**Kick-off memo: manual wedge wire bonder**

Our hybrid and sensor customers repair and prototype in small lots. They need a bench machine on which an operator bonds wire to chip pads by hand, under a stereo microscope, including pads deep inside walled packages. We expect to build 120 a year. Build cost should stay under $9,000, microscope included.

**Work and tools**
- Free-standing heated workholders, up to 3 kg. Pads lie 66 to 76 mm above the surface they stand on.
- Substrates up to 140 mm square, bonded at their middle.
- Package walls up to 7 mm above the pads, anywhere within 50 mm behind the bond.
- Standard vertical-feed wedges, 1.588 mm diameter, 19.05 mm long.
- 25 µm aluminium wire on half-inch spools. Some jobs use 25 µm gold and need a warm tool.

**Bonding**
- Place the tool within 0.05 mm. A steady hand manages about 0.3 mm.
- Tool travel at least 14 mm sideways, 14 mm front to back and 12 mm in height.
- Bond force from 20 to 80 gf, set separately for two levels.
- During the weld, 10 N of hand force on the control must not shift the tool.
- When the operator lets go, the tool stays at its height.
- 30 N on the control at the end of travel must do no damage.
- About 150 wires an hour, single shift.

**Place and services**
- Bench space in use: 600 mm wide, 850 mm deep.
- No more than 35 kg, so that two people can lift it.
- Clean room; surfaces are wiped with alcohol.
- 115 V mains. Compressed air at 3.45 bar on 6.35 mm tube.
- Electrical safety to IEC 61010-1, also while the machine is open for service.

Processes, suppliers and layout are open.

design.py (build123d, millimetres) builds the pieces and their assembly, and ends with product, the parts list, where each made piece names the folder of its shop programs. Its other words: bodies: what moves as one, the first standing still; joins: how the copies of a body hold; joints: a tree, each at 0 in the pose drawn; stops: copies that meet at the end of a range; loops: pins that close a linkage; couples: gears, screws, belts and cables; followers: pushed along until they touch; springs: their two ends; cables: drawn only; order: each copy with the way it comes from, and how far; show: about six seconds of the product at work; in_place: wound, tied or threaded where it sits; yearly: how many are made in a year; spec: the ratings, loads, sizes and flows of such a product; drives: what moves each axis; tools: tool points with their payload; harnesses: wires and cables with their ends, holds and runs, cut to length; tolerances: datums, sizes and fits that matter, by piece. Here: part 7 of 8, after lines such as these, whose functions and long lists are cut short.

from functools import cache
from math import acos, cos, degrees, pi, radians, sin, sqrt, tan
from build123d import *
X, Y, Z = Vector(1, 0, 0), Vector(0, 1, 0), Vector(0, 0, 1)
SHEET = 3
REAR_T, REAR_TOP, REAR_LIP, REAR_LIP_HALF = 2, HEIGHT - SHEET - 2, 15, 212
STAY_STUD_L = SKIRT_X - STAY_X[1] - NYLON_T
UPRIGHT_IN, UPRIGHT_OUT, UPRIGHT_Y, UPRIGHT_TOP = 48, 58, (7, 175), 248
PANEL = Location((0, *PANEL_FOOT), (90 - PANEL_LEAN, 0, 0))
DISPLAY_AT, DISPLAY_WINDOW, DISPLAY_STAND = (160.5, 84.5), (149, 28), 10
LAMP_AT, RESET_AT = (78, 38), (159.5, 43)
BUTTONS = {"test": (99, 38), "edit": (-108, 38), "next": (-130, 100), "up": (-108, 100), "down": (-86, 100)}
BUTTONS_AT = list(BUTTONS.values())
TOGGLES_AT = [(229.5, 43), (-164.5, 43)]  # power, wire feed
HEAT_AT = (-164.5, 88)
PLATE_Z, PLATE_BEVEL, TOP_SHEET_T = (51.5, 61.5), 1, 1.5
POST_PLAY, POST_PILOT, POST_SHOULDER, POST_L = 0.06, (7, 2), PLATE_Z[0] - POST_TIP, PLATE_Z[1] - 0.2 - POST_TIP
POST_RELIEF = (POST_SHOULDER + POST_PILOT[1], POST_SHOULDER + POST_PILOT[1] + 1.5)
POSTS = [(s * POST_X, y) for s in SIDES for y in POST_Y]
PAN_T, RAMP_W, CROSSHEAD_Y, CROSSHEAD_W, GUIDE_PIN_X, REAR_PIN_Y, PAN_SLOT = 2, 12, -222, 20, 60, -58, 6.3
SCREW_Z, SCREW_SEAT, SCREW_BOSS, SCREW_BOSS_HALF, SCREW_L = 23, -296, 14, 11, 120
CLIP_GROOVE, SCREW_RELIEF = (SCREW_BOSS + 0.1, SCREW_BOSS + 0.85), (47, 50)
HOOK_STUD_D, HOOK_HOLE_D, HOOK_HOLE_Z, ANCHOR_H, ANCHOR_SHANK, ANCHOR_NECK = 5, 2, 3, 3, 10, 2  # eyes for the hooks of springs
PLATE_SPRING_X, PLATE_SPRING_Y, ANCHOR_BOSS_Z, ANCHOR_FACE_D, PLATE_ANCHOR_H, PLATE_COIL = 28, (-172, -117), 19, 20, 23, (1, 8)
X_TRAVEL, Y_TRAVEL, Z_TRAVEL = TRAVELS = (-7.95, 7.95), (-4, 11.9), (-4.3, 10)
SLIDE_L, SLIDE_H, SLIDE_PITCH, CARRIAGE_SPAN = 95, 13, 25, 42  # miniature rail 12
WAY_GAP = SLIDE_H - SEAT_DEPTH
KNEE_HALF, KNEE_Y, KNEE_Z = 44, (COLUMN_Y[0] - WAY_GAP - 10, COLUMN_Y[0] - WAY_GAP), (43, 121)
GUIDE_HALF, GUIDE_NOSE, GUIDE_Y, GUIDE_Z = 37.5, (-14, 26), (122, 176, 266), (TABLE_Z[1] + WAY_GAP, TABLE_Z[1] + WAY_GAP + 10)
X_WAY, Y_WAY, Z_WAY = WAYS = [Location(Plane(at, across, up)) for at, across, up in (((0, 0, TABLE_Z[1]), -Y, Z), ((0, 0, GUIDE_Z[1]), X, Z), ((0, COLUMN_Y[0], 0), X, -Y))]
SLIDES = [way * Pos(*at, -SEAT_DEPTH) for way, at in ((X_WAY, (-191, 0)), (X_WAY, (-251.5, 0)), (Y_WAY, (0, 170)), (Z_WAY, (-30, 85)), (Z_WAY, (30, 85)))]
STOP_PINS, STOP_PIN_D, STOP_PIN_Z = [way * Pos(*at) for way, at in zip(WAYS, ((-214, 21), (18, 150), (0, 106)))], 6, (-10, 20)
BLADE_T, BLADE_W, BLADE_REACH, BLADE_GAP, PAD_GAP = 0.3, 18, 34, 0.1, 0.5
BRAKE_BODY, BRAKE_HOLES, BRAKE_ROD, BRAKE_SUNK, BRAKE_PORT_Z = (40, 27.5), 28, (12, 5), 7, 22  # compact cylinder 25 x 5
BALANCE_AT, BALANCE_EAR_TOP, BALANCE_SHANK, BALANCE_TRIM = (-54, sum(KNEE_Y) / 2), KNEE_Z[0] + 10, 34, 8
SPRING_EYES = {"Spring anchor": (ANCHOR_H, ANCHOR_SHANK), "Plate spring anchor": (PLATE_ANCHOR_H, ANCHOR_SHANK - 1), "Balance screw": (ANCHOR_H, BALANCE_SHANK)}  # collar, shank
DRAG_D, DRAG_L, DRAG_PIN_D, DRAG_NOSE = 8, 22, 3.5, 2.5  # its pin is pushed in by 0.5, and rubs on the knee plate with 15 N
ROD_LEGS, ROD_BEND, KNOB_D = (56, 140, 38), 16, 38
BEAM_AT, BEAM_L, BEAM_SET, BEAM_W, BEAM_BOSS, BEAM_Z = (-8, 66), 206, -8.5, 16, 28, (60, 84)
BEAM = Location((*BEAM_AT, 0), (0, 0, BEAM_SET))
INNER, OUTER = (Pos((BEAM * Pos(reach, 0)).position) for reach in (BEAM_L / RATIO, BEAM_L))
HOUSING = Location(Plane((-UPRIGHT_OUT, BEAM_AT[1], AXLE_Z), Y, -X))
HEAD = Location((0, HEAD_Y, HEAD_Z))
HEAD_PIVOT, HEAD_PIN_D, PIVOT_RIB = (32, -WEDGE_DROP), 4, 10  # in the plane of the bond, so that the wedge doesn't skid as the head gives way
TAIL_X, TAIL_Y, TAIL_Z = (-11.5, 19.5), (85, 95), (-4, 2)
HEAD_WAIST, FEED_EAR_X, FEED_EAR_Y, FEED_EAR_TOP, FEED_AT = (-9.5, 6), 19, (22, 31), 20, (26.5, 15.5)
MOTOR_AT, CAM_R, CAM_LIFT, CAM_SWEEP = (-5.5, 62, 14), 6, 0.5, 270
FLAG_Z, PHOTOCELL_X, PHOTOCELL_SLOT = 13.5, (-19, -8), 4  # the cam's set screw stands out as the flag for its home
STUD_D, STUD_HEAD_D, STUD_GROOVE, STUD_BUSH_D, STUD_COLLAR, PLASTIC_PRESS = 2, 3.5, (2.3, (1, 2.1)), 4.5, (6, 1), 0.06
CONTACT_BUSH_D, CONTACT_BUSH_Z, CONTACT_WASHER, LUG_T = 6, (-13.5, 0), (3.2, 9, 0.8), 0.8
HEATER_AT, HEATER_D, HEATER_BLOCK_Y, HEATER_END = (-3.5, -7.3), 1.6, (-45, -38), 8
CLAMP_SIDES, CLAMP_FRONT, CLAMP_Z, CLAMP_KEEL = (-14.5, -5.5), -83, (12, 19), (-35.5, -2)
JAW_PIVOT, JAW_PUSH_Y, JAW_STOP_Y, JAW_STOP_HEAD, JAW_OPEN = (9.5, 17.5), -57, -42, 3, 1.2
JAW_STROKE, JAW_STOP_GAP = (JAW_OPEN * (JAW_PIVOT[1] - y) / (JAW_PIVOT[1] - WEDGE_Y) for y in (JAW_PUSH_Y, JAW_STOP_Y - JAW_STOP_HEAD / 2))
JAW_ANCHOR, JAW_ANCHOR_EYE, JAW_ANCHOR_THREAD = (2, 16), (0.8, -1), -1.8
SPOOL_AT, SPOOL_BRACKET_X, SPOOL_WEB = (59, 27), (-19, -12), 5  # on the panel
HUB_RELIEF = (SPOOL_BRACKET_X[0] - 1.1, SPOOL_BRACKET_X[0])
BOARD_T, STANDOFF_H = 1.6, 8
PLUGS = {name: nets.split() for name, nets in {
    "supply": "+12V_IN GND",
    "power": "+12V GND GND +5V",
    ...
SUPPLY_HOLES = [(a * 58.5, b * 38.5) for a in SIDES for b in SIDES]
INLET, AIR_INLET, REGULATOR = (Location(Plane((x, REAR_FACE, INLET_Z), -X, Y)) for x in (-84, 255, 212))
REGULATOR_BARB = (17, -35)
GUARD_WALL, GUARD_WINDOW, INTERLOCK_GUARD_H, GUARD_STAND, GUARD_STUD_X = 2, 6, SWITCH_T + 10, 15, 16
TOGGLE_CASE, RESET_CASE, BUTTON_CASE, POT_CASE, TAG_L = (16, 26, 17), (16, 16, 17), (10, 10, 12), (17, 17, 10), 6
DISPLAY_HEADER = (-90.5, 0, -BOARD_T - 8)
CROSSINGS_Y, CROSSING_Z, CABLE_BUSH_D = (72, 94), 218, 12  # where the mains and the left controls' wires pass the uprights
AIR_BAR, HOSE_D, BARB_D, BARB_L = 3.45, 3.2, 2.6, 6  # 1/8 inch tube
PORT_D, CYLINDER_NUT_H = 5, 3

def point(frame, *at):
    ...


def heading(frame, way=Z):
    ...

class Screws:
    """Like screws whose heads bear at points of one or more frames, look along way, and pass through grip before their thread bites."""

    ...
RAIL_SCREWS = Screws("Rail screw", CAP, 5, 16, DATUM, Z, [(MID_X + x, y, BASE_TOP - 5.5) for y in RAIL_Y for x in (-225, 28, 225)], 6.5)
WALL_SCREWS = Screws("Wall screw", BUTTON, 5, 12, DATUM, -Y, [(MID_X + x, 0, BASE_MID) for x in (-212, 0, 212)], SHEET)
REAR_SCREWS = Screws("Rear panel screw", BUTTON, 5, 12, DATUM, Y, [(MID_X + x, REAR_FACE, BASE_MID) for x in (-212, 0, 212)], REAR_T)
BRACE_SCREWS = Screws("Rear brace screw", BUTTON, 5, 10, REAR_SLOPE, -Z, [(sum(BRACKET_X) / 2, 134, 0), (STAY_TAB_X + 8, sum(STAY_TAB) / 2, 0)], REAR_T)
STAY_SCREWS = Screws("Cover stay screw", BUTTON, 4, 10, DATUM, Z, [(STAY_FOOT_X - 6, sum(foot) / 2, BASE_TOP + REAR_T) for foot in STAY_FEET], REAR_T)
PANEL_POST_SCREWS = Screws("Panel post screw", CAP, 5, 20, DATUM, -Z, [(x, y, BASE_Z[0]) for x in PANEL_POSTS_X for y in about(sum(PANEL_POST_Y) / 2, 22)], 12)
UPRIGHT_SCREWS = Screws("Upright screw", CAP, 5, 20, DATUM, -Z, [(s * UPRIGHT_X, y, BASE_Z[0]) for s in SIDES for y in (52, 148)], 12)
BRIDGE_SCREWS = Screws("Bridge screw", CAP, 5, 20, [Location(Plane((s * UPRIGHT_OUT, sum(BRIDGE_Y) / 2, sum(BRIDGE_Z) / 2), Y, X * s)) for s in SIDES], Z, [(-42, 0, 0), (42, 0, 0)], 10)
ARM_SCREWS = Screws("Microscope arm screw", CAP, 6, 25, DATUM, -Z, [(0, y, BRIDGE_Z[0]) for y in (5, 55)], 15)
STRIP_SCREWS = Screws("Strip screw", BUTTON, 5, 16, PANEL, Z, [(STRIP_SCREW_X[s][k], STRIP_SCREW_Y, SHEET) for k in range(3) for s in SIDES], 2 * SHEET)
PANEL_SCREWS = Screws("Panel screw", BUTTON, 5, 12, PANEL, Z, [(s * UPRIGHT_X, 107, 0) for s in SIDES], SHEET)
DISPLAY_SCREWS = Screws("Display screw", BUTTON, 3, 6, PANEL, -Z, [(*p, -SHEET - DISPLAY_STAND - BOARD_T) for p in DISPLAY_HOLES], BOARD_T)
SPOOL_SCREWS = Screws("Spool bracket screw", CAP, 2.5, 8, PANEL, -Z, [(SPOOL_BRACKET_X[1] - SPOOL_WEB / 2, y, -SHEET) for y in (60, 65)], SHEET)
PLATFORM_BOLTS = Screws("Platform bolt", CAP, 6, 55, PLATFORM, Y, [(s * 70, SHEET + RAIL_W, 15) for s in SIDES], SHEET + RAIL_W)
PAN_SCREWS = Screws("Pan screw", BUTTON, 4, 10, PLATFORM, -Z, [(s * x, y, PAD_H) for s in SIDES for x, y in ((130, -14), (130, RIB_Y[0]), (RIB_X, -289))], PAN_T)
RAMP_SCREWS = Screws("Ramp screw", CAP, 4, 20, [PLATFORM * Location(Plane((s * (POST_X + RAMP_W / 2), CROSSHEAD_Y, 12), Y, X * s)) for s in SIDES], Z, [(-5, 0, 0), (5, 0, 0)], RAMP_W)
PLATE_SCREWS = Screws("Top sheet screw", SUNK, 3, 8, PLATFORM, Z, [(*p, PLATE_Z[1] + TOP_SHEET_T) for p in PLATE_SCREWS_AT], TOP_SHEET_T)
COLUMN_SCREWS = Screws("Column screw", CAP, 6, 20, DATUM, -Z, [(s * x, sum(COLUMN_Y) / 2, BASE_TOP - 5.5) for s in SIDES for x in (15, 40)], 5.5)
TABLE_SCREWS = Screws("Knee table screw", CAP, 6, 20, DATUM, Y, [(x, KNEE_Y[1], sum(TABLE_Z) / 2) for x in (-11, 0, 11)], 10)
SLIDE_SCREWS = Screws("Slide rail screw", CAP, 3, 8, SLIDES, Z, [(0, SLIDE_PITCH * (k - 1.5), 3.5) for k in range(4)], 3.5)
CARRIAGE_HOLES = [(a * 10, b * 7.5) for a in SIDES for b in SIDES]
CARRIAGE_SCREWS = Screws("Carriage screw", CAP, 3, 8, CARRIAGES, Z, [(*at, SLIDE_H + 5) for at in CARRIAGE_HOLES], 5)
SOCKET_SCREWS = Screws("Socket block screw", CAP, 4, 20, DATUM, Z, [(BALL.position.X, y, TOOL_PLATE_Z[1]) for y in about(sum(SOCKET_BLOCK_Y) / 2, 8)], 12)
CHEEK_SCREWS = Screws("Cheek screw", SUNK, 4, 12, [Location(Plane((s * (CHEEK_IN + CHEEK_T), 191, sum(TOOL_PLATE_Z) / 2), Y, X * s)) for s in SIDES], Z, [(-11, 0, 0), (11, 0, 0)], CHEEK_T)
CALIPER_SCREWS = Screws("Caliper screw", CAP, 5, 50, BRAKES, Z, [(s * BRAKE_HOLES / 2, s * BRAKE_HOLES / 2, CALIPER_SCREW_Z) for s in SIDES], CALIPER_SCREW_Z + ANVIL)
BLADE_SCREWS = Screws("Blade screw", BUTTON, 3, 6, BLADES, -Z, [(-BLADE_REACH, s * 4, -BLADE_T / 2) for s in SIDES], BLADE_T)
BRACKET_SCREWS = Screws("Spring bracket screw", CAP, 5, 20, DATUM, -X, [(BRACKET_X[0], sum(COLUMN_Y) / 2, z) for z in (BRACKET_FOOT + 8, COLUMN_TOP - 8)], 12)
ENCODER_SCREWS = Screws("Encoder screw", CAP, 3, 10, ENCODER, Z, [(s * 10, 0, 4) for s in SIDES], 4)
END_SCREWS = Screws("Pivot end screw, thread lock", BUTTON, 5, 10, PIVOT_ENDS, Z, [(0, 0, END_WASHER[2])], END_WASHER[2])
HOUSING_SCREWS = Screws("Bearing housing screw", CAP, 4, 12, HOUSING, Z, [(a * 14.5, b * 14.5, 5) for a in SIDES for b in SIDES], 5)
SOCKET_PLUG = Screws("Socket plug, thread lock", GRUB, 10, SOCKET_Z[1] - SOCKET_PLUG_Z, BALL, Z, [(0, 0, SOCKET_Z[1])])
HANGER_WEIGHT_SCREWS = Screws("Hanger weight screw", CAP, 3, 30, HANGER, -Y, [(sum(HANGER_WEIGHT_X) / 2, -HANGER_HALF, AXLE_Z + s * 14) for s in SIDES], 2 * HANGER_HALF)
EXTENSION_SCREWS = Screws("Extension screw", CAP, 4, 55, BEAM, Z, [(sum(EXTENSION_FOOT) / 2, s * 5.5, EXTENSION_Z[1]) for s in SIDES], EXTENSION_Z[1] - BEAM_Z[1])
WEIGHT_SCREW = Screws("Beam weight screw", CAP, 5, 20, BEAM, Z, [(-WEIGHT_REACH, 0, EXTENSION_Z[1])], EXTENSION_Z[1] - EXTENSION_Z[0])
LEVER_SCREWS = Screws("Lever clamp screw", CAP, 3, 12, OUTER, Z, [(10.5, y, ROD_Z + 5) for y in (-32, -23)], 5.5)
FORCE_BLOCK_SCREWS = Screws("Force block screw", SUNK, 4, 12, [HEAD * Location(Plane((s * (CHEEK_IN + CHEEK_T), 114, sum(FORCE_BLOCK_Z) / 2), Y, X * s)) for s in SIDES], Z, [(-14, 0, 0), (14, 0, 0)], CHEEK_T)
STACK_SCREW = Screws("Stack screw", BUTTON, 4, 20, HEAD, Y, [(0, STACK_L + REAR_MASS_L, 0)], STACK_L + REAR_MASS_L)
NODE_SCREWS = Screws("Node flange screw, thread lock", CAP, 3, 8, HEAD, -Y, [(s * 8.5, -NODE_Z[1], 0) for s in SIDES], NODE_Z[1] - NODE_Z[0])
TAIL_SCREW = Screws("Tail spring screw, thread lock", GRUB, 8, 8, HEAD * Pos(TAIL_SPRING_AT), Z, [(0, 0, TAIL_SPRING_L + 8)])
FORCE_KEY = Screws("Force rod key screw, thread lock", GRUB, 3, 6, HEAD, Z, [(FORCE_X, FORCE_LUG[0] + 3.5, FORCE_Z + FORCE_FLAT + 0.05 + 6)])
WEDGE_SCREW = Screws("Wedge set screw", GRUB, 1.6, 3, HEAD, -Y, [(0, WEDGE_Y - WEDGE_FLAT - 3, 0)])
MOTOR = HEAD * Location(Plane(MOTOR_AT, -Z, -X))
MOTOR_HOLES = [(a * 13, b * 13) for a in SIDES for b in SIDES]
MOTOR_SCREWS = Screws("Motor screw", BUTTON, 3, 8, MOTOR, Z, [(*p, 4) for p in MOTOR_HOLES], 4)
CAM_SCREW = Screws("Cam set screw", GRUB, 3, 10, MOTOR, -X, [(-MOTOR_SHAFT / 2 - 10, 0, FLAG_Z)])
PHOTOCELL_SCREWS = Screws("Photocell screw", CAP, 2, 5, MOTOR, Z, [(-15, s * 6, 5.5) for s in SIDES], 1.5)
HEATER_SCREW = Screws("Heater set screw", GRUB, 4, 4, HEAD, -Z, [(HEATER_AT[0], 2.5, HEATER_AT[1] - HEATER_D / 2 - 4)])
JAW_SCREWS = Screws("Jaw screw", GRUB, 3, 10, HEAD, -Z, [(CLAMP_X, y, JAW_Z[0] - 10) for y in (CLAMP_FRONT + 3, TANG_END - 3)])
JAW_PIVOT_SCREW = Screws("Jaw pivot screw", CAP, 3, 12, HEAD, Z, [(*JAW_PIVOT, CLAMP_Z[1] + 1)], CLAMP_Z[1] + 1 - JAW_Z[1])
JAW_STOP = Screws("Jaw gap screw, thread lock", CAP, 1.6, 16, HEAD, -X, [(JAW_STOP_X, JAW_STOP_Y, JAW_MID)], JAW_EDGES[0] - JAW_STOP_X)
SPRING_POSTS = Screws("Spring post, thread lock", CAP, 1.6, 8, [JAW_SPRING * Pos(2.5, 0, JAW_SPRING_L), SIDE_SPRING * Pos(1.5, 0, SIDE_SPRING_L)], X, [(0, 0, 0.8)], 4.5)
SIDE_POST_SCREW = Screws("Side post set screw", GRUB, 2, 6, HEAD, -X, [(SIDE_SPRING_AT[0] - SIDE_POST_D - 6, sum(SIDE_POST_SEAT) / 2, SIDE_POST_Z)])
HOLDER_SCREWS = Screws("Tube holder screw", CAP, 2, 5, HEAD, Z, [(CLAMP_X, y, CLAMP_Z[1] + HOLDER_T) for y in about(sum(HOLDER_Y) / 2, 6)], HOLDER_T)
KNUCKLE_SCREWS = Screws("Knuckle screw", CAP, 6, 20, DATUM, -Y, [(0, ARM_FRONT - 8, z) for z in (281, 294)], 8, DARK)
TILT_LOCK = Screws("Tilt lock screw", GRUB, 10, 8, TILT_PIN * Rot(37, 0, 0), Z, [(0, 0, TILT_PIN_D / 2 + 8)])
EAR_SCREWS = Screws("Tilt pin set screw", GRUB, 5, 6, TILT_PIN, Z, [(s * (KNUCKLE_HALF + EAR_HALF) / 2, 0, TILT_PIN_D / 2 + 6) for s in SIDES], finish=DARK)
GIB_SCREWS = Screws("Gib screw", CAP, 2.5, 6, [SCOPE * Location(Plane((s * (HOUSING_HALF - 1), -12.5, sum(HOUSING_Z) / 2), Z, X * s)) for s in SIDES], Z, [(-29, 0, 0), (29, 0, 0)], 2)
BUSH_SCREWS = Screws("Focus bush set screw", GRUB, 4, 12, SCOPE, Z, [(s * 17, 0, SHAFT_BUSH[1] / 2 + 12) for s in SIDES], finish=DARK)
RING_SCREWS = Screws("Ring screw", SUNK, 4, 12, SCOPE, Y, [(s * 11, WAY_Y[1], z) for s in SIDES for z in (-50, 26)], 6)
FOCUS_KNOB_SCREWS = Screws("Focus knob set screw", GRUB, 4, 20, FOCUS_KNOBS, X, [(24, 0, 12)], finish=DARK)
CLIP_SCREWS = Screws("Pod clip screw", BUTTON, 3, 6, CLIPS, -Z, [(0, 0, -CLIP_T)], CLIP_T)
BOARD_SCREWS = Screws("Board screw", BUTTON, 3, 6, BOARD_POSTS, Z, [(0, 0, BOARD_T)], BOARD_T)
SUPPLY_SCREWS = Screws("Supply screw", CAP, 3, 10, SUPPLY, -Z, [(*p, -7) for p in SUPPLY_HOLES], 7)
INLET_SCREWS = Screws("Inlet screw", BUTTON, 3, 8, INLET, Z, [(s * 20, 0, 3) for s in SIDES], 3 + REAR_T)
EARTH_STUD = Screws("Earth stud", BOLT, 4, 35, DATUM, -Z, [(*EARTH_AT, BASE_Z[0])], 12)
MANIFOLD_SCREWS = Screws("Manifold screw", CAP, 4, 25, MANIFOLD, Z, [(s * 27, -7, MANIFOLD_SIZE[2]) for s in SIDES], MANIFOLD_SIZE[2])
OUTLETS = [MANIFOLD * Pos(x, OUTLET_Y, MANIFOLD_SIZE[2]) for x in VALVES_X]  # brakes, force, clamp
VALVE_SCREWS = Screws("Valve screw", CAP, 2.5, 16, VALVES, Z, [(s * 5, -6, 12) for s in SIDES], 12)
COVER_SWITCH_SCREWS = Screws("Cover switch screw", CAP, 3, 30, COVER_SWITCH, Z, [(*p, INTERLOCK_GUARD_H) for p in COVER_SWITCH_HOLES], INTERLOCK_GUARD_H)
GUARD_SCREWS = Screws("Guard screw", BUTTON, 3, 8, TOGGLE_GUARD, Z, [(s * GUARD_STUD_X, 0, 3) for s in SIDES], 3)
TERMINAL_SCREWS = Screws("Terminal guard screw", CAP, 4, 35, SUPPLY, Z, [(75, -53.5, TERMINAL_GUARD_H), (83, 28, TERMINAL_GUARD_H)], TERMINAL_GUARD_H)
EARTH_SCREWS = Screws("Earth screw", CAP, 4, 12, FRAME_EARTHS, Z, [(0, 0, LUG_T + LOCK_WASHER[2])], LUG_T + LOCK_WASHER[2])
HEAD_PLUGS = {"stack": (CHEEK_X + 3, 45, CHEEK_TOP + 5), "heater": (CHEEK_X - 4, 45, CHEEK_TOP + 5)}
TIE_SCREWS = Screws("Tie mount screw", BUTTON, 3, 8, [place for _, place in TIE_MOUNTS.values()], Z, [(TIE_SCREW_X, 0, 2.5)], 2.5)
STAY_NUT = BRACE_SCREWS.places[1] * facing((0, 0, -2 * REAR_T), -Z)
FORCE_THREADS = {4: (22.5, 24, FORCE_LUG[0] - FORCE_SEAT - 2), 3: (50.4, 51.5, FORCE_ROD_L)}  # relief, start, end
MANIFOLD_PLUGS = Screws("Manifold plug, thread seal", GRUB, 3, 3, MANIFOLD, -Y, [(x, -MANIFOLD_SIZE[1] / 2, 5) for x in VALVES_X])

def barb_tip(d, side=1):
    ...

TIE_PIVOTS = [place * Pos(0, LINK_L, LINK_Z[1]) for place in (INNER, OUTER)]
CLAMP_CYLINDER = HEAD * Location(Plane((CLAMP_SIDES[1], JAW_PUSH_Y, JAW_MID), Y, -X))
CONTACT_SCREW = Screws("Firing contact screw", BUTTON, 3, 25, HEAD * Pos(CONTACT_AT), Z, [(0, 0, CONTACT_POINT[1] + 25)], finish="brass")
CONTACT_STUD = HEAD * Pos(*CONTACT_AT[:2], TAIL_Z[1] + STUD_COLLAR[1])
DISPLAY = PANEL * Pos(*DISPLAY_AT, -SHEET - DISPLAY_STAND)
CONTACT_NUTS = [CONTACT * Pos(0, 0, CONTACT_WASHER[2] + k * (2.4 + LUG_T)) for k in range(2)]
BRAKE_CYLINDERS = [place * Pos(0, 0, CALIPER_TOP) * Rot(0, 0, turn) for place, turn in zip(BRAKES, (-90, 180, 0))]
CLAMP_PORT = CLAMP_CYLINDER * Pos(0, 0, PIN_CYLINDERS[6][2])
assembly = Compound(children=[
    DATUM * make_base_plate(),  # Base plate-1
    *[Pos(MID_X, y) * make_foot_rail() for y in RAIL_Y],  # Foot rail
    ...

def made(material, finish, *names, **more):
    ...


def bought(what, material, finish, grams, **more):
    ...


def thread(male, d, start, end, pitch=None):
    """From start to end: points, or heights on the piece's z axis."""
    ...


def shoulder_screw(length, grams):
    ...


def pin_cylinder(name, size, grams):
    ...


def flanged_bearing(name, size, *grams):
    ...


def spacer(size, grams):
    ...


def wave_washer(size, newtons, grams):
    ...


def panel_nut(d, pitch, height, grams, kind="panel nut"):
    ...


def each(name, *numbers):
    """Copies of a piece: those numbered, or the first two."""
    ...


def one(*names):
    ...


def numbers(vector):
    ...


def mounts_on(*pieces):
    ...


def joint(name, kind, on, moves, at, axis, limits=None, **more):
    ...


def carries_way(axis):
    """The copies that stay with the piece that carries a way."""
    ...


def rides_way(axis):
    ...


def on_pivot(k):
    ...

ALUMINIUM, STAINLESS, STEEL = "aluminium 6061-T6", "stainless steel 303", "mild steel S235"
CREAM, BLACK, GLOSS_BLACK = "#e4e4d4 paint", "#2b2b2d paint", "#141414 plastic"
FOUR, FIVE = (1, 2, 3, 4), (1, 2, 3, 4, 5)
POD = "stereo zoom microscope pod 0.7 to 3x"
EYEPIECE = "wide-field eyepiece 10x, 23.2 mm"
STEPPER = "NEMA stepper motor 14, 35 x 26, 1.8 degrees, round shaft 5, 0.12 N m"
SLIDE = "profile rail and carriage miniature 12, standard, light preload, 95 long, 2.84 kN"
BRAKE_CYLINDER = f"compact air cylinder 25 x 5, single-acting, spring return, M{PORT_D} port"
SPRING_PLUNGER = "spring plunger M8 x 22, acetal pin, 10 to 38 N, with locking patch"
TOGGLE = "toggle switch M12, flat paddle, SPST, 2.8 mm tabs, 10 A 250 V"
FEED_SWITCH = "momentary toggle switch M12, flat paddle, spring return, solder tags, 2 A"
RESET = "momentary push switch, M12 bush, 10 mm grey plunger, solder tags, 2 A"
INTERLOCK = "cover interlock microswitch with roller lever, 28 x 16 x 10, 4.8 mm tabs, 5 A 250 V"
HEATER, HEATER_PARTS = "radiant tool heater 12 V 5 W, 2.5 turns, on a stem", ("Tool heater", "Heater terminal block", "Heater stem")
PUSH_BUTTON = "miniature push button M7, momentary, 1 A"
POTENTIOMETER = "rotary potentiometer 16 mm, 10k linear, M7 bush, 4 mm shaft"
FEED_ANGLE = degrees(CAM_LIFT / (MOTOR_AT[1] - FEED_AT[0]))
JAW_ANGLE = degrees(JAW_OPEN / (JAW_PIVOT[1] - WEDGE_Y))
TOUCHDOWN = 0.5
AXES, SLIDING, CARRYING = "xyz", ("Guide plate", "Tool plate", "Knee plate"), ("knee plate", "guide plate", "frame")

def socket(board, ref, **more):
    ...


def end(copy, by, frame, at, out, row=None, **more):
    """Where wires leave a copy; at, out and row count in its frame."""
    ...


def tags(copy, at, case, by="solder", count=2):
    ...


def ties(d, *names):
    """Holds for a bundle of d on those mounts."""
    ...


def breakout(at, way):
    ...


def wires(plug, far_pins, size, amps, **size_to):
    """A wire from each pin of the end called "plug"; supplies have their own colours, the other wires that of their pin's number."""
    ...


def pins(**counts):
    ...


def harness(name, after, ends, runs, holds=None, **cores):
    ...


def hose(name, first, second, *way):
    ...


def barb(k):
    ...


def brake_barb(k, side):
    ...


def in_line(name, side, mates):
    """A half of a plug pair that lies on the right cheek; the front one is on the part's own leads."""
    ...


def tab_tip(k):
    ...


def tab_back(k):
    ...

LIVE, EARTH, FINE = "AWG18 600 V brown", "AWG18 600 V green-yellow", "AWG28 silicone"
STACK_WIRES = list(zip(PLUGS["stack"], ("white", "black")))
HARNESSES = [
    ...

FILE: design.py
    harness("Head", "@manifold",
            {"plug": socket("Control", "J5"), "sonic": socket("Ultrasonic", "J2"), **{name: in_line(name, 1, f"{name.title()} lead.plug") for name in HEAD_PLUGS},
             "motor": end("Feed motor case-1", "lead", MOTOR, (-17.5, 0, -21), -X, Y), "photocell": end("Home photocell-1", "lead", MOTOR, (PHOTOCELL_X[0], 0, 10), -X, Y, pitch=1.3),
             "contact": end("Firing contact screw-1", "ring M3", CONTACT_NUTS[0], (0, 0, 2.4), X, Z),
             "stud": end("Contact stud-1", "solder", CONTACT_STUD * Rot(0, 0, 25), (STUD_GROOVE[0] / 2, 0, sum(STUD_GROOVE[1]) / 2), X)},
            [["stack", 30, "head front"], ["heater", 30, "head front"], ["motor", 60, "head front"], ["photocell", 85, [0, 37, 202], "head front"], ["contact", 33, "head front"],
             ["stud", 11, "tail", 95, [12, 78, 149], [12, 112, 156], "head rear"],
             ["head front", 55, "head rear", 160, [48, 205, 165], "head fixed"], {"via": ["head fixed", 120, "head 1"], "cover": "spiral"}, ["head 1", 60, "plug"],
             {"via": ["head 1", 88, "head 2", 55, "sonic"], "cover": "twisted"}],
            {**ties(4, "head front", "head rear", "head fixed", "head 1"), **ties(2, "head 2"),
             "tail": {"tie": "Head body-1", "at": numbers(point(HEAD, 4, TAIL_Y[1] - 1.5, TAIL_Z[1] + 0.6)), "along": numbers(X)}},
            wires=[*wires("head", pins(motor=4, heater=2, photocell=3, contact=1, stud=1), FINE, 0.5),
                   *[[net, f"sonic.{k + 1}", f"stack.{k + 1}", f"{FINE} {colour}", 0.5] for k, (net, colour) in enumerate(STACK_WIRES)]]),
    # Links and lead are soldered to the stack on the bench.
    *[harness(f"{name} link", "Stack screw-1", {"front": tab_tip(k), "rear": tab_tip(k + 2)}, [["front", 13, "rear"]], wires=[[net, "front.1", "rear.1", f"AWG30 PTFE {colour}", 0.25]])
      for k, (name, (net, colour)) in enumerate(zip(("Piezo", "Return"), STACK_WIRES))],
    harness("Stack lead", "Stack screw-1", {"plug": {**in_line("stack", -1, "Head.stack"), "after": "@manifold"}, "live": tab_back(2), "return": tab_back(3)},
            [["live", 19, "fork"], ["return", 15, "fork"], ["fork", 70, [14, 6, 158], [28, 18, 172], "plug"]], {"fork": breakout(point(HEAD, 8, 22, 4), X + Y)},
            wires=[[net, f"plug.{k + 1}", f"{tab}.1", f"{FINE} {colour}", 0.5] for k, (tab, (net, colour)) in enumerate(zip(("live", "return"), STACK_WIRES))]),
    harness("Heater lead", "Heater set screw-1", {"plug": {**in_line("heater", -1, "Head.heater"), "after": "@manifold"},
                                                  "stem": end("Heater stem-1", "lead", HEAD, (HEATER_AT[0], HEATER_END, HEATER_AT[1]), Y, X, pitch=1)},
            [["stem", 95, [11, -2, 146], [13, 11, 158], [23, 20, 175], "plug"]], wires=[[net, f"plug.{k + 1}", f"stem.{k + 1}", "AWG28 PTFE white", 0.5] for k, net in enumerate(PLUGS["head"][4:6])]),
    harness("Display", "@front panel", {"plug": socket("Processor", "J2", exit=[0, -1, 0]), "display": end("Display-1", "IDC 2x9", DISPLAY, DISPLAY_HEADER, -Z, Y, exit=[1, 0, 0])},
            [{"via": ["plug", 82, [80, 26, 178], [82, 26, 207], [83, 2, 212], "display"], "dressed": True}], cables=[{"kind": "ribbon 18-way", "from": "plug", "to": "display", "amps": 0.15}]),
    harness("Right controls", "@front panel",
            {"plug": socket("Processor", "J3"), "lamp": end("Amber lamp-1", "lead", PANEL, (*LAMP_AT, -18), -Z, Y),
             "test": tags("Push button case-1", BUTTONS_AT[0], BUTTON_CASE), "reset": tags("Reset button case-1", RESET_AT, RESET_CASE)},
            [["plug", 37, "fork"], ["fork", 50, "lamp"], ["fork", 38, "test"], ["fork", 75, "reset"]], {"fork": breakout((100, 22, 155), -Y)},
            wires=wires("right", pins(lamp=2, test=2, reset=2), "AWG26", 0.02)),

    harness("Left controls", "@front panel",
            {"plug": socket("Processor", "J4"), "feed": tags("Feed switch case-1", TOGGLES_AT[1], TOGGLE_CASE), "heat": tags("Heat potentiometer-1", HEAT_AT, POT_CASE, count=3),
             **{name: tags(f"Push button case-{k + 1}", at, BUTTON_CASE) for k, (name, at) in enumerate(BUTTONS.items()) if name != "test"}},
            [["plug", 120, [90, 100, 208], [UPRIGHT_OUT, CROSSINGS_Y[1], CROSSING_Z], "controls top"],
             {"via": ["controls top", 150, [-UPRIGHT_OUT, CROSSINGS_Y[1], CROSSING_Z], [-85, 80, 230], "controls left", 80, [-74, -5, 212], "controls panel"], "cover": "spiral"},
             ["controls panel", 60, "edit"], ["controls panel", 90, "feed"], ["controls panel", 80, "heat"], ["controls panel", 50, "next"], ["controls panel", 36, "up"], ["controls panel", 42, "down"]],
            ties(5.5, "controls top", "controls left", "controls panel"), wires=wires("left", pins(edit=2, feed=2, heat=3, next=2, up=2, down=2), "AWG26", 0.01)),
    hose("Inlet hose", end("Air inlet-1", "fitting", AIR_INLET, (0, 0, -20), -Z), end("Air regulator-1", "fitting", REGULATOR, (-REGULATOR_BARB[0], 0, REGULATOR_BARB[1]), -X), 36),
    hose("Feed hose", end("Air regulator-1", "fitting", REGULATOR, (REGULATOR_BARB[0], 0, REGULATOR_BARB[1]), X), barb(2), 50),
    hose("Z brake hose", barb(0), brake_barb(2, 1), 165),
    hose("Y brake hose", brake_barb(2, -1), brake_barb(1, -1), 140, [-42, 235, 168]),
    hose("X brake hose", brake_barb(1, 1), brake_barb(0, 1), 195, [32, 212, 172], [0, 208, 190], [-55, 235, 180]),
    hose("Force hose", barb(1), barb(3), 330, [105, 280, 175], [45, 225, 205]),
    hose("Clamp hose", end("Needle valve-1", "fitting", OUTLETS[2], (-4 - BARB_L, 0, 9), -X), end("Hose elbow-2", "fitting", CLAMP_PORT, barb_tip(5), X),
         375, [68, 298, 85], [88, 280, 140], [70, 262, 205], [-5, 225, 212], "hose rear", 55, "hose front", 162),
]

product = {
    "name": "Manual deep-access wedge wire bonder",
    "yearly": 120,
    "pieces": {
        **made(ALUMINIUM, "aluminium", "Base plate", "Left upright", "Right upright", "Bridge", "Column", "Panel post", "Bearing housing", "Spring bracket", "Air manifold", "Knob disc", "Spool bracket"),
        **made(ALUMINIUM, CREAM, "Foot rail", "Microscope arm"),
        **made("aluminium 5052-H32", CREAM, "Front wall", "Rear panel", "Cover"),
        **made("aluminium 5052-H32", "#97a6ab paint", "Front panel"),
        **made("aluminium 5052-H32", BLACK, "Left strip", "Right strip"),
        **made(ALUMINIUM, "#a8324a paint", "Badge"),
        **made("aluminium A356", CREAM, "Platform body", threads=[thread(False, 4, *[(PLATE_SPRING_X, PLATE_SPRING_Y[0], ANCHOR_BOSS_Z + z) for z in (0, ANCHOR_SHANK + 1.5)])]),
        **made("aluminium A356", BLACK, "Pod ring"),
        **made(STEEL, "zinc steel", "Platform pan", "Ramp bar", "Hanger counterweight", "Beam counterweight", "Cover stay"),
        **made("brass C360", "brass", "Ramp crosshead", threads=[thread(False, 8, (0, -CROSSHEAD_W / 2, SCREW_Z), (0, CROSSHEAD_W / 2, SCREW_Z))]),
        **made(STAINLESS, "stainless steel", "Height screw", threads=[thread(True, 8, SCREW_RELIEF[1], SCREW_L)]),
        **made(STAINLESS, "stainless steel", "Lift post", threads=[thread(True, 6, POST_RELIEF[1], POST_L)]),
        **made(ALUMINIUM, BLACK, "Work plate", threads=[thread(False, d, (*at, PLATE_Z[0] + sunk), (*at, PLATE_Z[1]))
                                                        for d, sunk, places in ((6, POST_PILOT[1] + 0.5, POSTS), (4, 0, [(PLATE_SPRING_X, PLATE_SPRING_Y[1])])) for at in places]),
        **made("stainless steel 304", "stainless steel", "Top sheet", "Lever rod", "Drag tube", "Tube holder", "Side post", "Pod clip", "Pivot end washer"),
        **made("stainless spring steel 301", "stainless steel", "Brake blade"),
        **made(ALUMINIUM, "nickel", "Knee table", "Guide plate", "Tool plate", "Socket block", "Left cheek", "Right cheek", "Brake caliper", "Hanger", "Beam", "Beam extension", "Inner link", "Outer link", "Tie bar",
               "Head body", "Clamp arm", "Fixed jaw", "Moving jaw", "Force block"),
        **made(ALUMINIUM, "nickel", "Knee plate", threads=[thread(False, 4, (*BALANCE_AT, KNEE_Z[0]), (*BALANCE_AT, BALANCE_EAR_TOP))]),
        **made(STAINLESS, "stainless steel", "Hanger axle", "Pivot pin"),
        **{name: made(STAINLESS, "stainless steel", name, threads=[thread(True, 4, -collar - ANCHOR_NECK, -collar - shank)])[name] for name, (collar, shank) in SPRING_EYES.items()},
        **made(STAINLESS, "stainless steel", "Force rod", threads=[thread(True, d, start, end) for d, (_, start, end) in FORCE_THREADS.items()]),
        **made(STAINLESS, "stainless steel", "Spool hub", threads=[thread(True, 3, HUB_RELIEF[0], SPOOL_BRACKET_X[0] - 5)]),
        **made(STAINLESS, "stainless steel", "Jaw spring anchor", threads=[thread(True, JAW_ANCHOR[0], JAW_ANCHOR_THREAD, -JAW_ANCHOR[1])]),
        **made("phenolic laminate", "#6b4226 plastic", "Brake pad"),
        **made("stainless steel 420", "stainless steel", "Ball stud", "Feed cam"),
        **made("phosphor bronze", "bronze", "Ball socket", "Socket plunger", "Electrode"),
        **made("stainless steel 17-4PH", "stainless steel", "Horn", "Rear mass"),
        **made("PTFE", "white plastic", "Stack sleeve"),
        **made("PEEK", "#b8a88c plastic", "Stud bush"),
        **made("brass C360", "gold", "Contact stud"),
        **made("ABS V0", "black plastic", "Toggle guard", "Interlock guard", "Terminal guard"),
        **made("spring steel", "steel", "Balance spring", "Socket spring", "Plate spring", "Force spring", "Tail spring", "Feed spring", "Jaw spring", "Side spring"),
        **made("acetal (POM)", "white plastic", "Contact bush", threads=[thread(False, 3, *CONTACT_BUSH_Z)]),
        **made(ALUMINIUM, BLACK, "Tilt knuckle", "Focus housing"),
        **made(ALUMINIUM, "#141414 paint", "Focus knob"),
        **made("steel C45", "steel", "Tilt pin", "Focus pinion"),
        **made("steel C45", "nickel", "Focus slide"),
        **made("brass C360", "brass", "Focus gib"),
        **made("FR4", "green plastic", "Processor board", "Control board", "Ultrasonic board", "Converter board"),

        **{s.name: {"bought": f"{s.standard} M{s.d}x{s.length}", "finish": s.finish} for s in Screws.every},
        **{f"{name} bearing {ring}": {"bought": f"BEARING {size}"} for ring in ("inner", "outer")
           for name, size in (("Beam", 6900), ("Tie", 686), ("Spindle", 6901), ("Head", 684))},
        **flanged_bearing("Jaw", 683, 0.15, 0.4), **flanged_bearing("Spool", 683, 0.15, 0.4),
        **{name: {"bought": what} for name, what in {
            "Rubber pad": "FOOT 20x3", "Cover washer": "ISO7089 M6", "Height screw clip": "DIN6799 6", "Balance nut": "ISO4032 M4", "Balance lock nut": "ISO4032 M4",
            "Low force adjuster": "DIN466 M4", "High force adjuster": "DIN466 M3", "Low force lock nut": "ISO4035 M4", "High force lock nut": "ISO4035 M3",
            "Valve seal": "ORING 2.5x1", "Spool O-ring": "ORING 10x1.5", "Contact nut": "ISO4032 M3", "Spool nut": "ISO4032 M3", "Earth nut": "ISO4032 M4",
            "Ramp guide pin": "ISO2338 6x14", "Feed pivot pin": "ISO2338 4x10",
            "Focus stop pin": "ISO2338 3x8", "Inlet nut": "ISO4032 M3", "Cover contact washer": "DIN137 M6", "Upright dowel": "ISO2338 4x18",
            "Column dowel": "ISO2338 4x18", "Knee table dowel": "ISO2338 4x18", "Socket block dowel": "ISO2338 3x18",
            "Cover stay nut": "CLINCH M5", "Stay friction washer": "NYLON M6", "Stay spring washer": "DIN137 M6",
            "Jaw anchor nut": "ISO4032 M2", "Strip nut": "CLINCH M5", "Focus friction washer": "DIN137 M8"}.items()},
        **{name: bought(f"hardened dowel pin {d} m6 x {length}, steel, ISO 8734", "hardened steel, 60 HRC", "ground steel", round(0.00785 * pi / 4 * d ** 2 * length, 1))
           for name, d, length in (("Slide stop pin", STOP_PIN_D, STOP_PIN_Z[1] - STOP_PIN_Z[0]), ("Tilt stop pin", 4, 18), ("Clamp push rod", 3, 30))},
        "Hub O-ring": {"bought": "ORING 11x1.5", "finish": "#9c3b36 plastic"},
        "Head pivot pin": bought("dowel pin 4 h6 x 10, hardened and ground", "hardened steel, 60 HRC", "ground steel", 1),
        **{name: shoulder_screw(6, 5) for name in ("Cover pivot screw", "Stay pin screw")},
        "Tie pivot screw": shoulder_screw(8, 5.5),
        "Keeper screw": shoulder_screw(20, 8),
        "Centring sleeve": bought("centring sleeve 6 h7 x 5.5, bore 4.3, for an M4 screw", "stainless steel", "stainless steel", 0.6),
        "Tie spacer": spacer("6 x 8 x 1", 0.2),
        "Axle shim": spacer("10 x 15 x 1", 0.8),
        "Pivot shim": bought("shim ring 10 x 13 x 0.3, stainless", "stainless steel", "stainless steel", 0.13),
        "Pivot disc spring": bought("disc spring 20 x 10.2 x 0.5, DIN 2093 C, 250 N at its fitted height of 0.7", "spring steel 51CrV4", "blackened steel", 0.91),
        "Head wave washer": wave_washer("4.1 x 5.6", 12, 0.03),
        "Jaw wave washer": wave_washer("5 x 6.8", 10, 0.02),
        "Spool wave washer": wave_washer("5 x 6.8", 3, 0.01),
        **{name: spacer("4 x 5.5 x 1", 0.1) for name in ("Head spacer", "Feed spacer")},
        **{name: spacer("3 x 4.2 x 1", 0.05) for name in ("Jaw spacer", "Spool spacer")},
        "Spindle spacer": spacer("12 x 15.5 x 2", 1.2),
        "Cover shim": bought("shim ring 6 x 12 x 0.5, steel, DIN 988", "steel", "steel", 0.3),
        "Post bush": bought("sintered bronze bush 10 x 14 x 10", "sintered bronze", "bronze", 5),
        **{name: bought("sintered bronze bush 8 x 12 x 12", "sintered bronze", "bronze", 5) for name in ("Focus bush", "Height screw bush")},
        "Slide rail": bought(SLIDE, "bearing steel", "ground steel", 62),
        "Slide carriage": bought(SLIDE, "bearing steel", "ground steel", 34, threads=[thread(False, 3, (*at, SLIDE_H), (*at, SLIDE_H - 3.5)) for at in CARRIAGE_HOLES]),
        "Brake cylinder": bought(BRAKE_CYLINDER, "aluminium", "aluminium", 100, threads=[thread(False, PORT_D, *[(BRAKE_BODY[0] / 2 - depth, 0, BRAKE_PORT_Z) for depth in (0, 5)])]),
        "Brake cylinder rod": bought(BRAKE_CYLINDER, "stainless steel", "stainless steel", 15),
        "Drag plunger": bought(SPRING_PLUNGER, "stainless steel", "stainless steel", 6, threads=[thread(True, DRAG_D, 0, -DRAG_L)]),
        "Drag plunger pin": bought(SPRING_PLUNGER, "acetal (POM)", "white plastic", 0.1),
        **pin_cylinder("Force cylinder", 6, 12),
        **pin_cylinder("Clamp cylinder", 6, 12),
        "Ball knob": bought("ball knob 38 mm, M8, black", "phenolic plastic", GLOSS_BLACK, 39, threads=[thread(False, 8, 0, 1.5 - KNOB_D / 2)]),
        "Height encoder head": bought("reflective optical encoder read head, 5 V, quadrature", "pbt", "black plastic", 6),
        "Height encoder scale": bought("self-adhesive reflective encoder scale, 80 um pitch", "stainless steel", "chrome", 0.3),
        "Jaw jewel": bought("sapphire endstone 2.5 x 1, polished", "ceramic", "clear", 0.02),
        "Wire liner": bought("PTFE tube 1.1 x 0.7, antistatic, 135 long, one end flared", "PTFE", "clear", 0.17, flexible=True),
        "Wire nozzle": bought("glass capillary 1 x 0.15, 4.5 long, with a fire-polished funnel", "glass", "clear", 0.01),
        "Contact point": bought("contact tip 2 x 0.5, domed, gold alloy AuAg26Ni3, solder-backed", "gold alloy", "gold", 0.02),
        "Piezo ring": bought("piezo ring PZT-8, 10 x 5 x 2, for 63 kHz 5 W", "ceramic", "#c9c2a8 plastic", 0.9),
        "Bonding wedge": bought("deep-access bonding wedge 1.588 x 19.05, vertical feed", "tungsten carbide", "steel", 0.5),
        "Tool heater": bought(HEATER, "stainless steel", "stainless steel", 1),
        "Heater terminal block": bought(HEATER, "ceramic", "#b9b4a6 plastic", 0.5),
        "Heater stem": bought(HEATER, "stainless steel", "stainless steel", 0.7),
        "Wire spool": bought("half-inch spool of 25 um aluminium bonding wire", "aluminium", "aluminium", 2.7),
        "Feed motor case": bought(STEPPER, "laminated steel", "black paint", 116, threads=[thread(False, 3, (*at, 0), (*at, -4.5)) for at in MOTOR_HOLES]),
        "Feed motor shaft": bought(STEPPER, STAINLESS, "ground steel", 4),
        "Home photocell": bought("slotted photocell home switch, 4 mm gap, 5 V", "pc", "black plastic", 0.9),
        "Display": bought("character LCD module 40 x 4, 190 x 54, 5 V", "glass", "#5f7466 plastic", 110),
        **{name: bought(f"tapped weld stud M3, 6 x {length}, aluminium", "aluminium 5052-H32", "aluminium", grams, threads=[thread(False, 3, -length, 7 - length)])
           for name, length, grams in (("Display stud", DISPLAY_STAND, 0.6), ("Guard stud", GUARD_STAND, 1))},
        "Panel earth stud": bought("weld stud M4 x 10, ISO 13918 PT, aluminium", "aluminium 5052-H32", "aluminium", 0.4, threads=[thread(True, 4, 2, 10)]),
        "Stay stud": bought("tapped weld stud M5, 10 mm, aluminium", "aluminium 5052-H32", "aluminium", 2.3, threads=[thread(False, 5, -STAY_STUD_L, 11 - STAY_STUD_L)]),
        **{f"{name} case": bought(what, "thermoset plastic", "nickel", 18, threads=[thread(True, 12, -SHEET, 3.5, 0.75)]) for name, what in (("Toggle switch", TOGGLE), ("Feed switch", FEED_SWITCH))},
        **{f"{name} lever": bought(what, "pa6", GLOSS_BLACK, 1) for name, what in (("Toggle switch", TOGGLE), ("Feed switch", FEED_SWITCH))},
        "Reset button case": bought(RESET, "pbt", "nickel", 9, threads=[thread(True, 12, -SHEET, 3.5, 0.75)]),
        "Reset button plunger": bought(RESET, "pbt", "#4b525e plastic", 1),
        "Push button case": bought(PUSH_BUTTON, "pbt", "nickel", 3, threads=[thread(True, 7, -SHEET, 4, 0.75)]),
        "Push button plunger": bought(PUSH_BUTTON, "pbt", GLOSS_BLACK, 0.2),
        "Push button cap": bought("push-on button cap 8.5 mm, black", "abs", GLOSS_BLACK, 0.3),
        "Heat potentiometer": bought(POTENTIOMETER, "steel", "nickel", 7, threads=[thread(True, 7, -SHEET, 4, 0.75)]),
        "Heat potentiometer shaft": bought(POTENTIOMETER, "aluminium", "aluminium", 0.4),
        "Heat knob": bought("push-on knob 16 mm, black", "abs", GLOSS_BLACK, 2),
        "Amber lamp": bought("panel indicator lamp 8 mm, LED, 5 V DC, amber", "pc", "#e08a1e plastic", 4, threads=[thread(True, 8, 0, -16, 0.75)]),
        "Dress nut": panel_nut(12, 0.75, 3.5, 3.5, "conical dress nut"),
        "Panel nut": panel_nut(7, 0.75, 2, 0.8),
        "Lamp nut": panel_nut(8, 0.75, 2, 0.6),
        "Regulator nut": panel_nut(12, 1, 3, 2),
        "Air inlet nut": panel_nut(14, 1, 4, 3),
        "Zoom pod body": bought(POD, "die-cast aluminium", BLACK, 650),
        "Zoom pod hood": bought(POD, "die-cast aluminium", GLOSS_BLACK, 420),
        "Objective window": bought(POD, "glass", "clear", 4.5),
        "Zoom knob": bought(POD, "phenolic plastic", GLOSS_BLACK, 25),
        "Eyepiece barrel": bought(POD, "aluminium", GLOSS_BLACK, 55),
        "Eyepiece collar": bought(POD, "aluminium", "aluminium", 19),
        "Eyepiece": bought(EYEPIECE, "aluminium", "#2a2530 paint", 60),
        "Eye lens": bought(EYEPIECE, "glass", "clear", 1),
        "Board standoff": bought("board pillar M3 x 8, nickel-plated brass, with 6 mm stud", "brass", "nickel", 1.8,
                                 threads=[thread(True, 3, -STANDOFF_H, -STANDOFF_H - 6), thread(False, 3, 0, -5.5)]),
        "Power supply": bought("enclosed power supply 12 V 150 W, 12.5 A, 159 x 97 x 30", "aluminium", "aluminium", 480, threads=[thread(False, 3, (*at, 0), (*at, 4)) for at in SUPPLY_HOLES]),
        "Mains inlet": bought("IEC appliance inlet C14, 10 A, with 2 A fuse, screwed, 4.8 mm tabs", "pa6", "black plastic", 18),
        "Boot cable tie": bought("cable tie 2.5 x 160, nylon, 80 N", "pa66", "white plastic", 0.45, flexible=True),
        "Inlet boot": bought("insulating boot for a fused IEC inlet, soft PVC", "pvc", "black plastic", 6),
        "Mains plug": bought("angled IEC connector C13, 10 A, moulded on the mains cord with its strain relief", "pvc", "#6f7074 plastic", 22),
        "Cover interlock switch": bought(INTERLOCK, "pbt", "black plastic", 6.5),
        "Cover switch lever": bought(INTERLOCK, "stainless steel", "stainless steel", 1),
        "Solenoid valve": bought("miniature solenoid valve 3/2, 15 mm, for a manifold, 12 V DC 2 W, closed at rest, with locking manual override", "pbt", "black plastic", 35),
        "Hose barb": bought("hose barb M5 for 1/8 inch tube", "brass", "nickel", 1.8, threads=[thread(True, 5, 0, -4)]),
        **{f"Hose {kind}": bought(f"barbed {kind} M5, adjustable, for 1/8 inch tube", "brass", "nickel", 5, threads=[thread(True, PORT_D, 0, -4)]) for kind in ("tee", "elbow")},
        "Contact washer": bought("insulating washer 3.2 x 9 x 0.8, nylon, DIN 9021", "pa66", "white plastic", 0.05),
        "Earth washer": bought("spring lock washer M4, DIN 127 B, 4.1 x 7.6 x 0.9", "spring steel", "zinc steel", 0.2),
        "Tie mount": bought("cable tie mount 14.5 x 8, nylon, for an M3 screw", "pa6", "white plastic", 0.5),
        "Adhesive tie mount": bought("self-adhesive cable tie mount 19 x 19, nylon", "pa6", "white plastic", 0.8),
        "Cable bush": bought("push-in cable bush, nylon, bore 10, for a 12 mm hole", "pa6", "black plastic", 0.6),
        "Needle valve": bought("needle valve M5, barb for 1/8 inch tube", "brass", "nickel", 8, threads=[thread(True, 5, 0, -4)]),
        "Air regulator": bought("miniature air regulator 0 to 7 bar, panel mounted, barbs for 1/8 inch tube", "brass", "nickel", 95, threads=[thread(True, 12, -REAR_T, 8, 1)]),
        "Air inlet": bought("bulkhead push-in union M14 x 1, 6.35 mm tube to 1/8 inch barb", "brass", "nickel", 26, threads=[thread(True, 14, 0, -14, 1)]),
    },
    "bodies": {
        "frame": one("Base plate"),
        "cover": [*one("Cover", "Stay stud", "Stay pin screw", "Stay spring washer"), *each("Stay friction washer"), "Panel earth stud-3", "Earth washer-6", "Earth nut-7"],
        "cover switch lever": one("Cover switch lever"),
        "knee plate": [*one("Knee plate", "Knee table", "Spring anchor", "Height encoder scale"), *each("Knee table dowel"), *TABLE_SCREWS.names, *rides_way(2), *carries_way(0)],
        "guide plate": ["Guide plate-1", *rides_way(0), *carries_way(1)],
        "tool plate": [*one("Tool plate", "Socket block", "Ball socket", "Socket plunger", "Socket spring", "Left cheek", "Right cheek", "Force block", "Force cylinder", "Force cylinder nut", "Contact bush", "Contact washer"),
                       "Hose barb-4", "Contact point-1", *each("Socket block dowel"), *each("Contact nut"),
                       *[f"{name}-{k + 1}" for k in mounts_on("Left cheek", "Right cheek") for name in ("Tie mount", "Tie mount screw")],
                       *rides_way(1), *each("Head bearing outer"), *[name for s in (SOCKET_SCREWS, SOCKET_PLUG, CHEEK_SCREWS, FORCE_BLOCK_SCREWS, FORCE_KEY, CONTACT_SCREW, TAIL_SCREW) for name in s.names]],
        **{f"{axis} brake pad": [f"Brake cylinder rod-{k + 1}", f"Brake pad-{k + 1}"] for k, axis in enumerate(AXES)},
        "hanger": [*one("Hanger", "Hanger axle", "Hanger counterweight", "Spindle spacer", "Axle shim"), "Pivot disc spring-4", "Pivot end washer-4", END_SCREWS.names[3], *each("Spindle bearing inner"),
                   *on_pivot(1), *HANGER_WEIGHT_SCREWS.names],
        "beam": [*one("Beam", "Beam extension", "Beam counterweight"), *each("Beam bearing outer", *range(1, 7)), *each("Centring sleeve"), *EXTENSION_SCREWS.names, *WEIGHT_SCREW.names],
        "inner link": [*one("Inner link", "Ball stud", "Tie pivot screw", "Tie spacer", "Tie bearing inner"), *on_pivot(2)],
        "lever": [*one("Outer link", "Lever rod", "Ball knob"), "Tie pivot screw-2", "Tie spacer-2", "Tie bearing inner-2", *on_pivot(3), *LEVER_SCREWS.names],
        "tie bar": ["Tie bar-1", *each("Tie bearing outer")],
        "head": [*one("Head body", "Head spacer", "Head wave washer", "Horn", "Stack sleeve", "Rear mass", "Bonding wedge", *HEATER_PARTS, "Feed spacer", "Feed spring", "Side spring", "Force spring", "Feed motor case", "Home photocell"),
                 *one("Stud bush", "Contact stud", "Tail spring"), *each("Head pivot pin"), *each("Head bearing inner"), *each("Feed pivot pin"), *each("Piezo ring", *FOUR), *each("Electrode", *FOUR), SPRING_POSTS.names[1],
                 *[name for s in (STACK_SCREW, NODE_SCREWS, WEDGE_SCREW, MOTOR_SCREWS, PHOTOCELL_SCREWS, HEATER_SCREW) for name in s.names]],
        "feed cam": [*one("Feed motor shaft", "Feed cam"), *CAM_SCREW.names],
        "clamp arm": [*one("Clamp arm", "Clamp push rod", "Fixed jaw", "Jaw spring", "Jaw spring anchor", "Side post", "Tube holder", "Drag tube", "Wire liner", "Wire nozzle", "Clamp cylinder", "Clamp cylinder nut"),
                      "Hose elbow-2", "Jaw jewel-2", "Jaw wave washer-1", *each("Jaw bearing outer"), *each("Jaw anchor nut"), *JAW_SCREWS.names, *SIDE_POST_SCREW.names, *HOLDER_SCREWS.names],
        "clamp piston": one("Clamp cylinder rod"),
        "jaw": [*one("Moving jaw", "Jaw jewel"), *each("Jaw bearing inner"), *each("Jaw spacer", 1, 2, 3), *JAW_PIVOT_SCREW.names, *JAW_STOP.names, SPRING_POSTS.names[0]],
        "force piston": one("Force cylinder rod"),
        "force rod": one("Force rod", "Low force adjuster", "High force adjuster", "Low force lock nut", "High force lock nut"),
        "spool": [*one("Spool hub", "Spool nut", "Hub O-ring", "Spool O-ring", "Wire spool"), *each("Spool spacer"), *each("Spool bearing inner")],
        "height screw": one("Height screw", "Height screw clip"),
        "ramps": ["Ramp crosshead-1", *each("Ramp bar"), *each("Ramp guide pin", *FOUR), *RAMP_SCREWS.names],
        "work plate": [*one("Work plate", "Top sheet", "Keeper screw", "Plate spring anchor"), *each("Lift post", *FOUR), *PLATE_SCREWS.names],
        "focus housing": [*one("Focus housing", "Tilt pin", "Focus stop pin", "Tilt stop pin"), *each("Focus gib"), *each("Focus bush"), *EAR_SCREWS.names, *GIB_SCREWS.names, *BUSH_SCREWS.names],
        "focus knobs": ["Focus pinion-1", *each("Focus knob"), *each("Knob disc"), *each("Focus friction washer"), *FOCUS_KNOB_SCREWS.names],
        "pod": [*one("Focus slide", "Pod ring", "Zoom pod body", "Zoom pod hood", "Objective window"), *each("Pod clip"), *each("Eyepiece barrel"), *each("Eyepiece collar"), *each("Eyepiece"), *each("Eye lens"),
                *RING_SCREWS.names, *CLIP_SCREWS.names],
        "zoom knob": one("Zoom knob"),
        "power toggle": ["Toggle switch lever-1"],
        "feed toggle": ["Feed switch lever-1"],
        "reset button": one("Reset button plunger"),
        **{f"{name} button": [f"Push button plunger-{k + 1}", f"Push button cap-{k + 1}"] for k, name in enumerate(BUTTONS)},
        "heat knob": one("Heat potentiometer shaft", "Heat knob"),
    },
    "joins": [
        *[[f"Rubber pad-{k + 1}", seat, "glue"] for k, seat in enumerate(["Foot rail-1"] * 2 + ["Foot rail-2"] * 2 + ["Platform pan-1"] * 2)],
        ["Badge-1", "Right strip-1", "glue"], ["Height encoder scale-1", "Knee table-1", "glue"], ["Jaw jewel-1", "Moving jaw-1", "glue"], ["Jaw jewel-2", "Fixed jaw-1", "glue"],
        *[[f"Knob disc-{k}", f"Focus knob-{k}", "glue"] for k in (1, 2)],
        *[[stud, "Front panel-1", "weld"] for stud in (*each("Display stud", *FOUR), *each("Guard stud"), "Panel earth stud-2")], ["Panel earth stud-1", "Rear panel-1", "weld"],  # stud welds
        *[[stud, "Cover-1", "weld"] for stud in ("Stay stud-1", "Panel earth stud-3")],
        *[[mount, "Front panel-1", "glue"] for mount in each("Adhesive tie mount")],
        *[[f"Brake pad-{k + 1}", seat, "glue"] for k, seat in enumerate([*each("Brake cylinder rod", 1, 2, 3), *each("Brake caliper", 1, 2, 3)])],
        *[[post, seat, "glue"] for post, seat in zip(SPRING_POSTS.names, one("Moving jaw", "Head body"))],  # screwed in with thread lock
        [*CAM_SCREW.names, "Feed cam-1", "glue"], *[[screw, "Base plate-1", "glue"] for screw in each("Cover pivot screw")],  # screwed in with thread lock
        ["Ball stud-1", "Inner link-1", "glue"],  # retaining compound
        ["Lever rod-1", "Outer link-1", "clamp"], ["Drag tube-1", "Tube holder-1", "solder"], ["Wire nozzle-1", "Fixed jaw-1", "glue"], ["Contact point-1", *CONTACT_SCREW.names, "solder"],
        ["Boot cable tie-1", "Inlet boot-1", "tie"],

        # The strip nuts are clinched and the cable bushes snap in; heat knob, button caps, wire spool, mains plug and boot are pushed on by hand
        *[[copy, seat, "press"] for seat, copies in {
            "Front panel-1": each("Strip nut"), "Cover stay-1": one("Cover stay nut"), "Heat potentiometer shaft-1": one("Heat knob"),
            **{f"Push button plunger-{k + 1}": [f"Push button cap-{k + 1}"] for k in range(len(BUTTONS))},
            "Base plate-1": [*each("Upright dowel", *FOUR), *each("Column dowel")], "Platform body-1": [*each("Post bush", *FOUR), "Height screw bush-1"],
            "Ramp crosshead-1": each("Ramp guide pin"), "Ramp bar-1": ["Ramp guide pin-3"], "Ramp bar-2": ["Ramp guide pin-4"],
            "Left upright-1": each("Cable bush"), "Right upright-1": each("Cable bush", 3, 4),
            "Knee table-1": ["Slide stop pin-1", *each("Knee table dowel")], "Tool plate-1": each("Socket block dowel"),
            "Guide plate-1": ["Slide stop pin-2"], "Column-1": ["Slide stop pin-3"], "Socket block-1": one("Ball socket"),
            "Hanger-1": one("Hanger axle", "Pivot pin"), "Inner link-1": ["Pivot pin-2"], "Outer link-1": ["Pivot pin-3"], "Bearing housing-1": each("Spindle bearing outer"),
            "Beam-1": each("Beam bearing outer", *range(1, 7)), "Tie bar-1": each("Tie bearing outer"),
            "Left cheek-1": ["Head bearing outer-1"], "Right cheek-1": ["Head bearing outer-2"],
            "Head body-1": [*each("Head pivot pin"), *each("Feed pivot pin"), "Stud bush-1"], "Clamp arm-1": ["Clamp push rod-1", "Jaw bearing outer-2"],
            "Force block-1": one("Contact bush"), "Stud bush-1": one("Contact stud"), "Fixed jaw-1": one("Wire liner"),
            "Spool bracket-1": ["Spool bearing outer-2"], "Spool O-ring-1": one("Wire spool"), "Mains inlet-1": one("Mains plug", "Inlet boot"),
            "Focus housing-1": [*each("Focus bush"), *one("Focus stop pin", "Tilt stop pin")]}.items() for copy in copies],
        *[[f"Eyepiece-{k}", f"Eyepiece collar-{k}", "press"] for k in (1, 2)],  # they slide in by hand
    ],
    "joints": [
        # The balance spring carries the knee to within 3 N, and the drag plunger holds the rest: the head stays where the hand leaves it.
        joint("z axis", "slide", "frame", "knee plate", point(Z_WAY, 0, sum(KNEE_Z) / 2, WAY_GAP), Z, Z_TRAVEL, holds_by=one("Drag plunger pin", "Knee plate"), after={"x axis": 0, "y axis": 0}),
        joint("x axis", "slide", "knee plate", "guide plate", (0, sum(GUIDE_Y[1:]) / 2, GUIDE_Z[0]), X, X_TRAVEL, holds_by="hand", after={"y axis": 0, "z axis": 0}),
        joint("y axis", "slide", "guide plate", "tool plate", point(SLIDES[2], 0, 0, SLIDE_H), Y, Y_TRAVEL, holds_by="hand", after={"x axis": 0, "z axis": 0}),
        # The linkage's five hinges have no stops of their own, and swing less than 40 degrees each way as they follow the axes
        joint("hanger rock", "hinge", "frame", "hanger", HOUSING.position, -X),
        joint("beam swing", "hinge", "hanger", "beam", point(BEAM, 0, 0, BEAM_Z[1]), Z),
        joint("inner link swing", "hinge", "beam", "inner link", point(INNER, 0, 0, BEAM_Z[1]), Z),
        joint("lever swing", "hinge", "beam", "lever", point(OUTER, 0, 0, BEAM_Z[1]), Z),
        joint("tie bar swing", "hinge", "inner link", "tie bar", TIE_PIVOTS[0].position, Z),
        # A pad goes on by BLADE_GAP as it lays the blade onto the fixed one
        *[joint(f"{axis} brake", "slide", on, f"{axis} brake pad", place.position, -heading(place), (0, PAD_GAP)) for axis, on, place in zip(AXES, CARRYING, BRAKE_CYLINDERS)],
        joint("touchdown", "hinge", "tool plate", "head", point(HEAD, 0, *HEAD_PIVOT), -X, (0, TOUCHDOWN)),  # the working lift; it gives way further against its spring
        joint("feed cam", "hinge", "head", "feed cam", MOTOR.position, -X, (0, CAM_SWEEP)),
        joint("wire feed", "hinge", "head", "clamp arm", point(HEAD, 0, *FEED_AT), -X, (0, FEED_ANGLE + 0.1)),
        joint("clamp cylinder", "slide", "clamp arm", "clamp piston", CLAMP_CYLINDER.position, X, (0, JAW_STROKE)),
        joint("jaw", "hinge", "clamp arm", "jaw", point(HEAD, *JAW_PIVOT, sum(CLAMP_Z) / 2), Z, (0, JAW_ANGLE)),
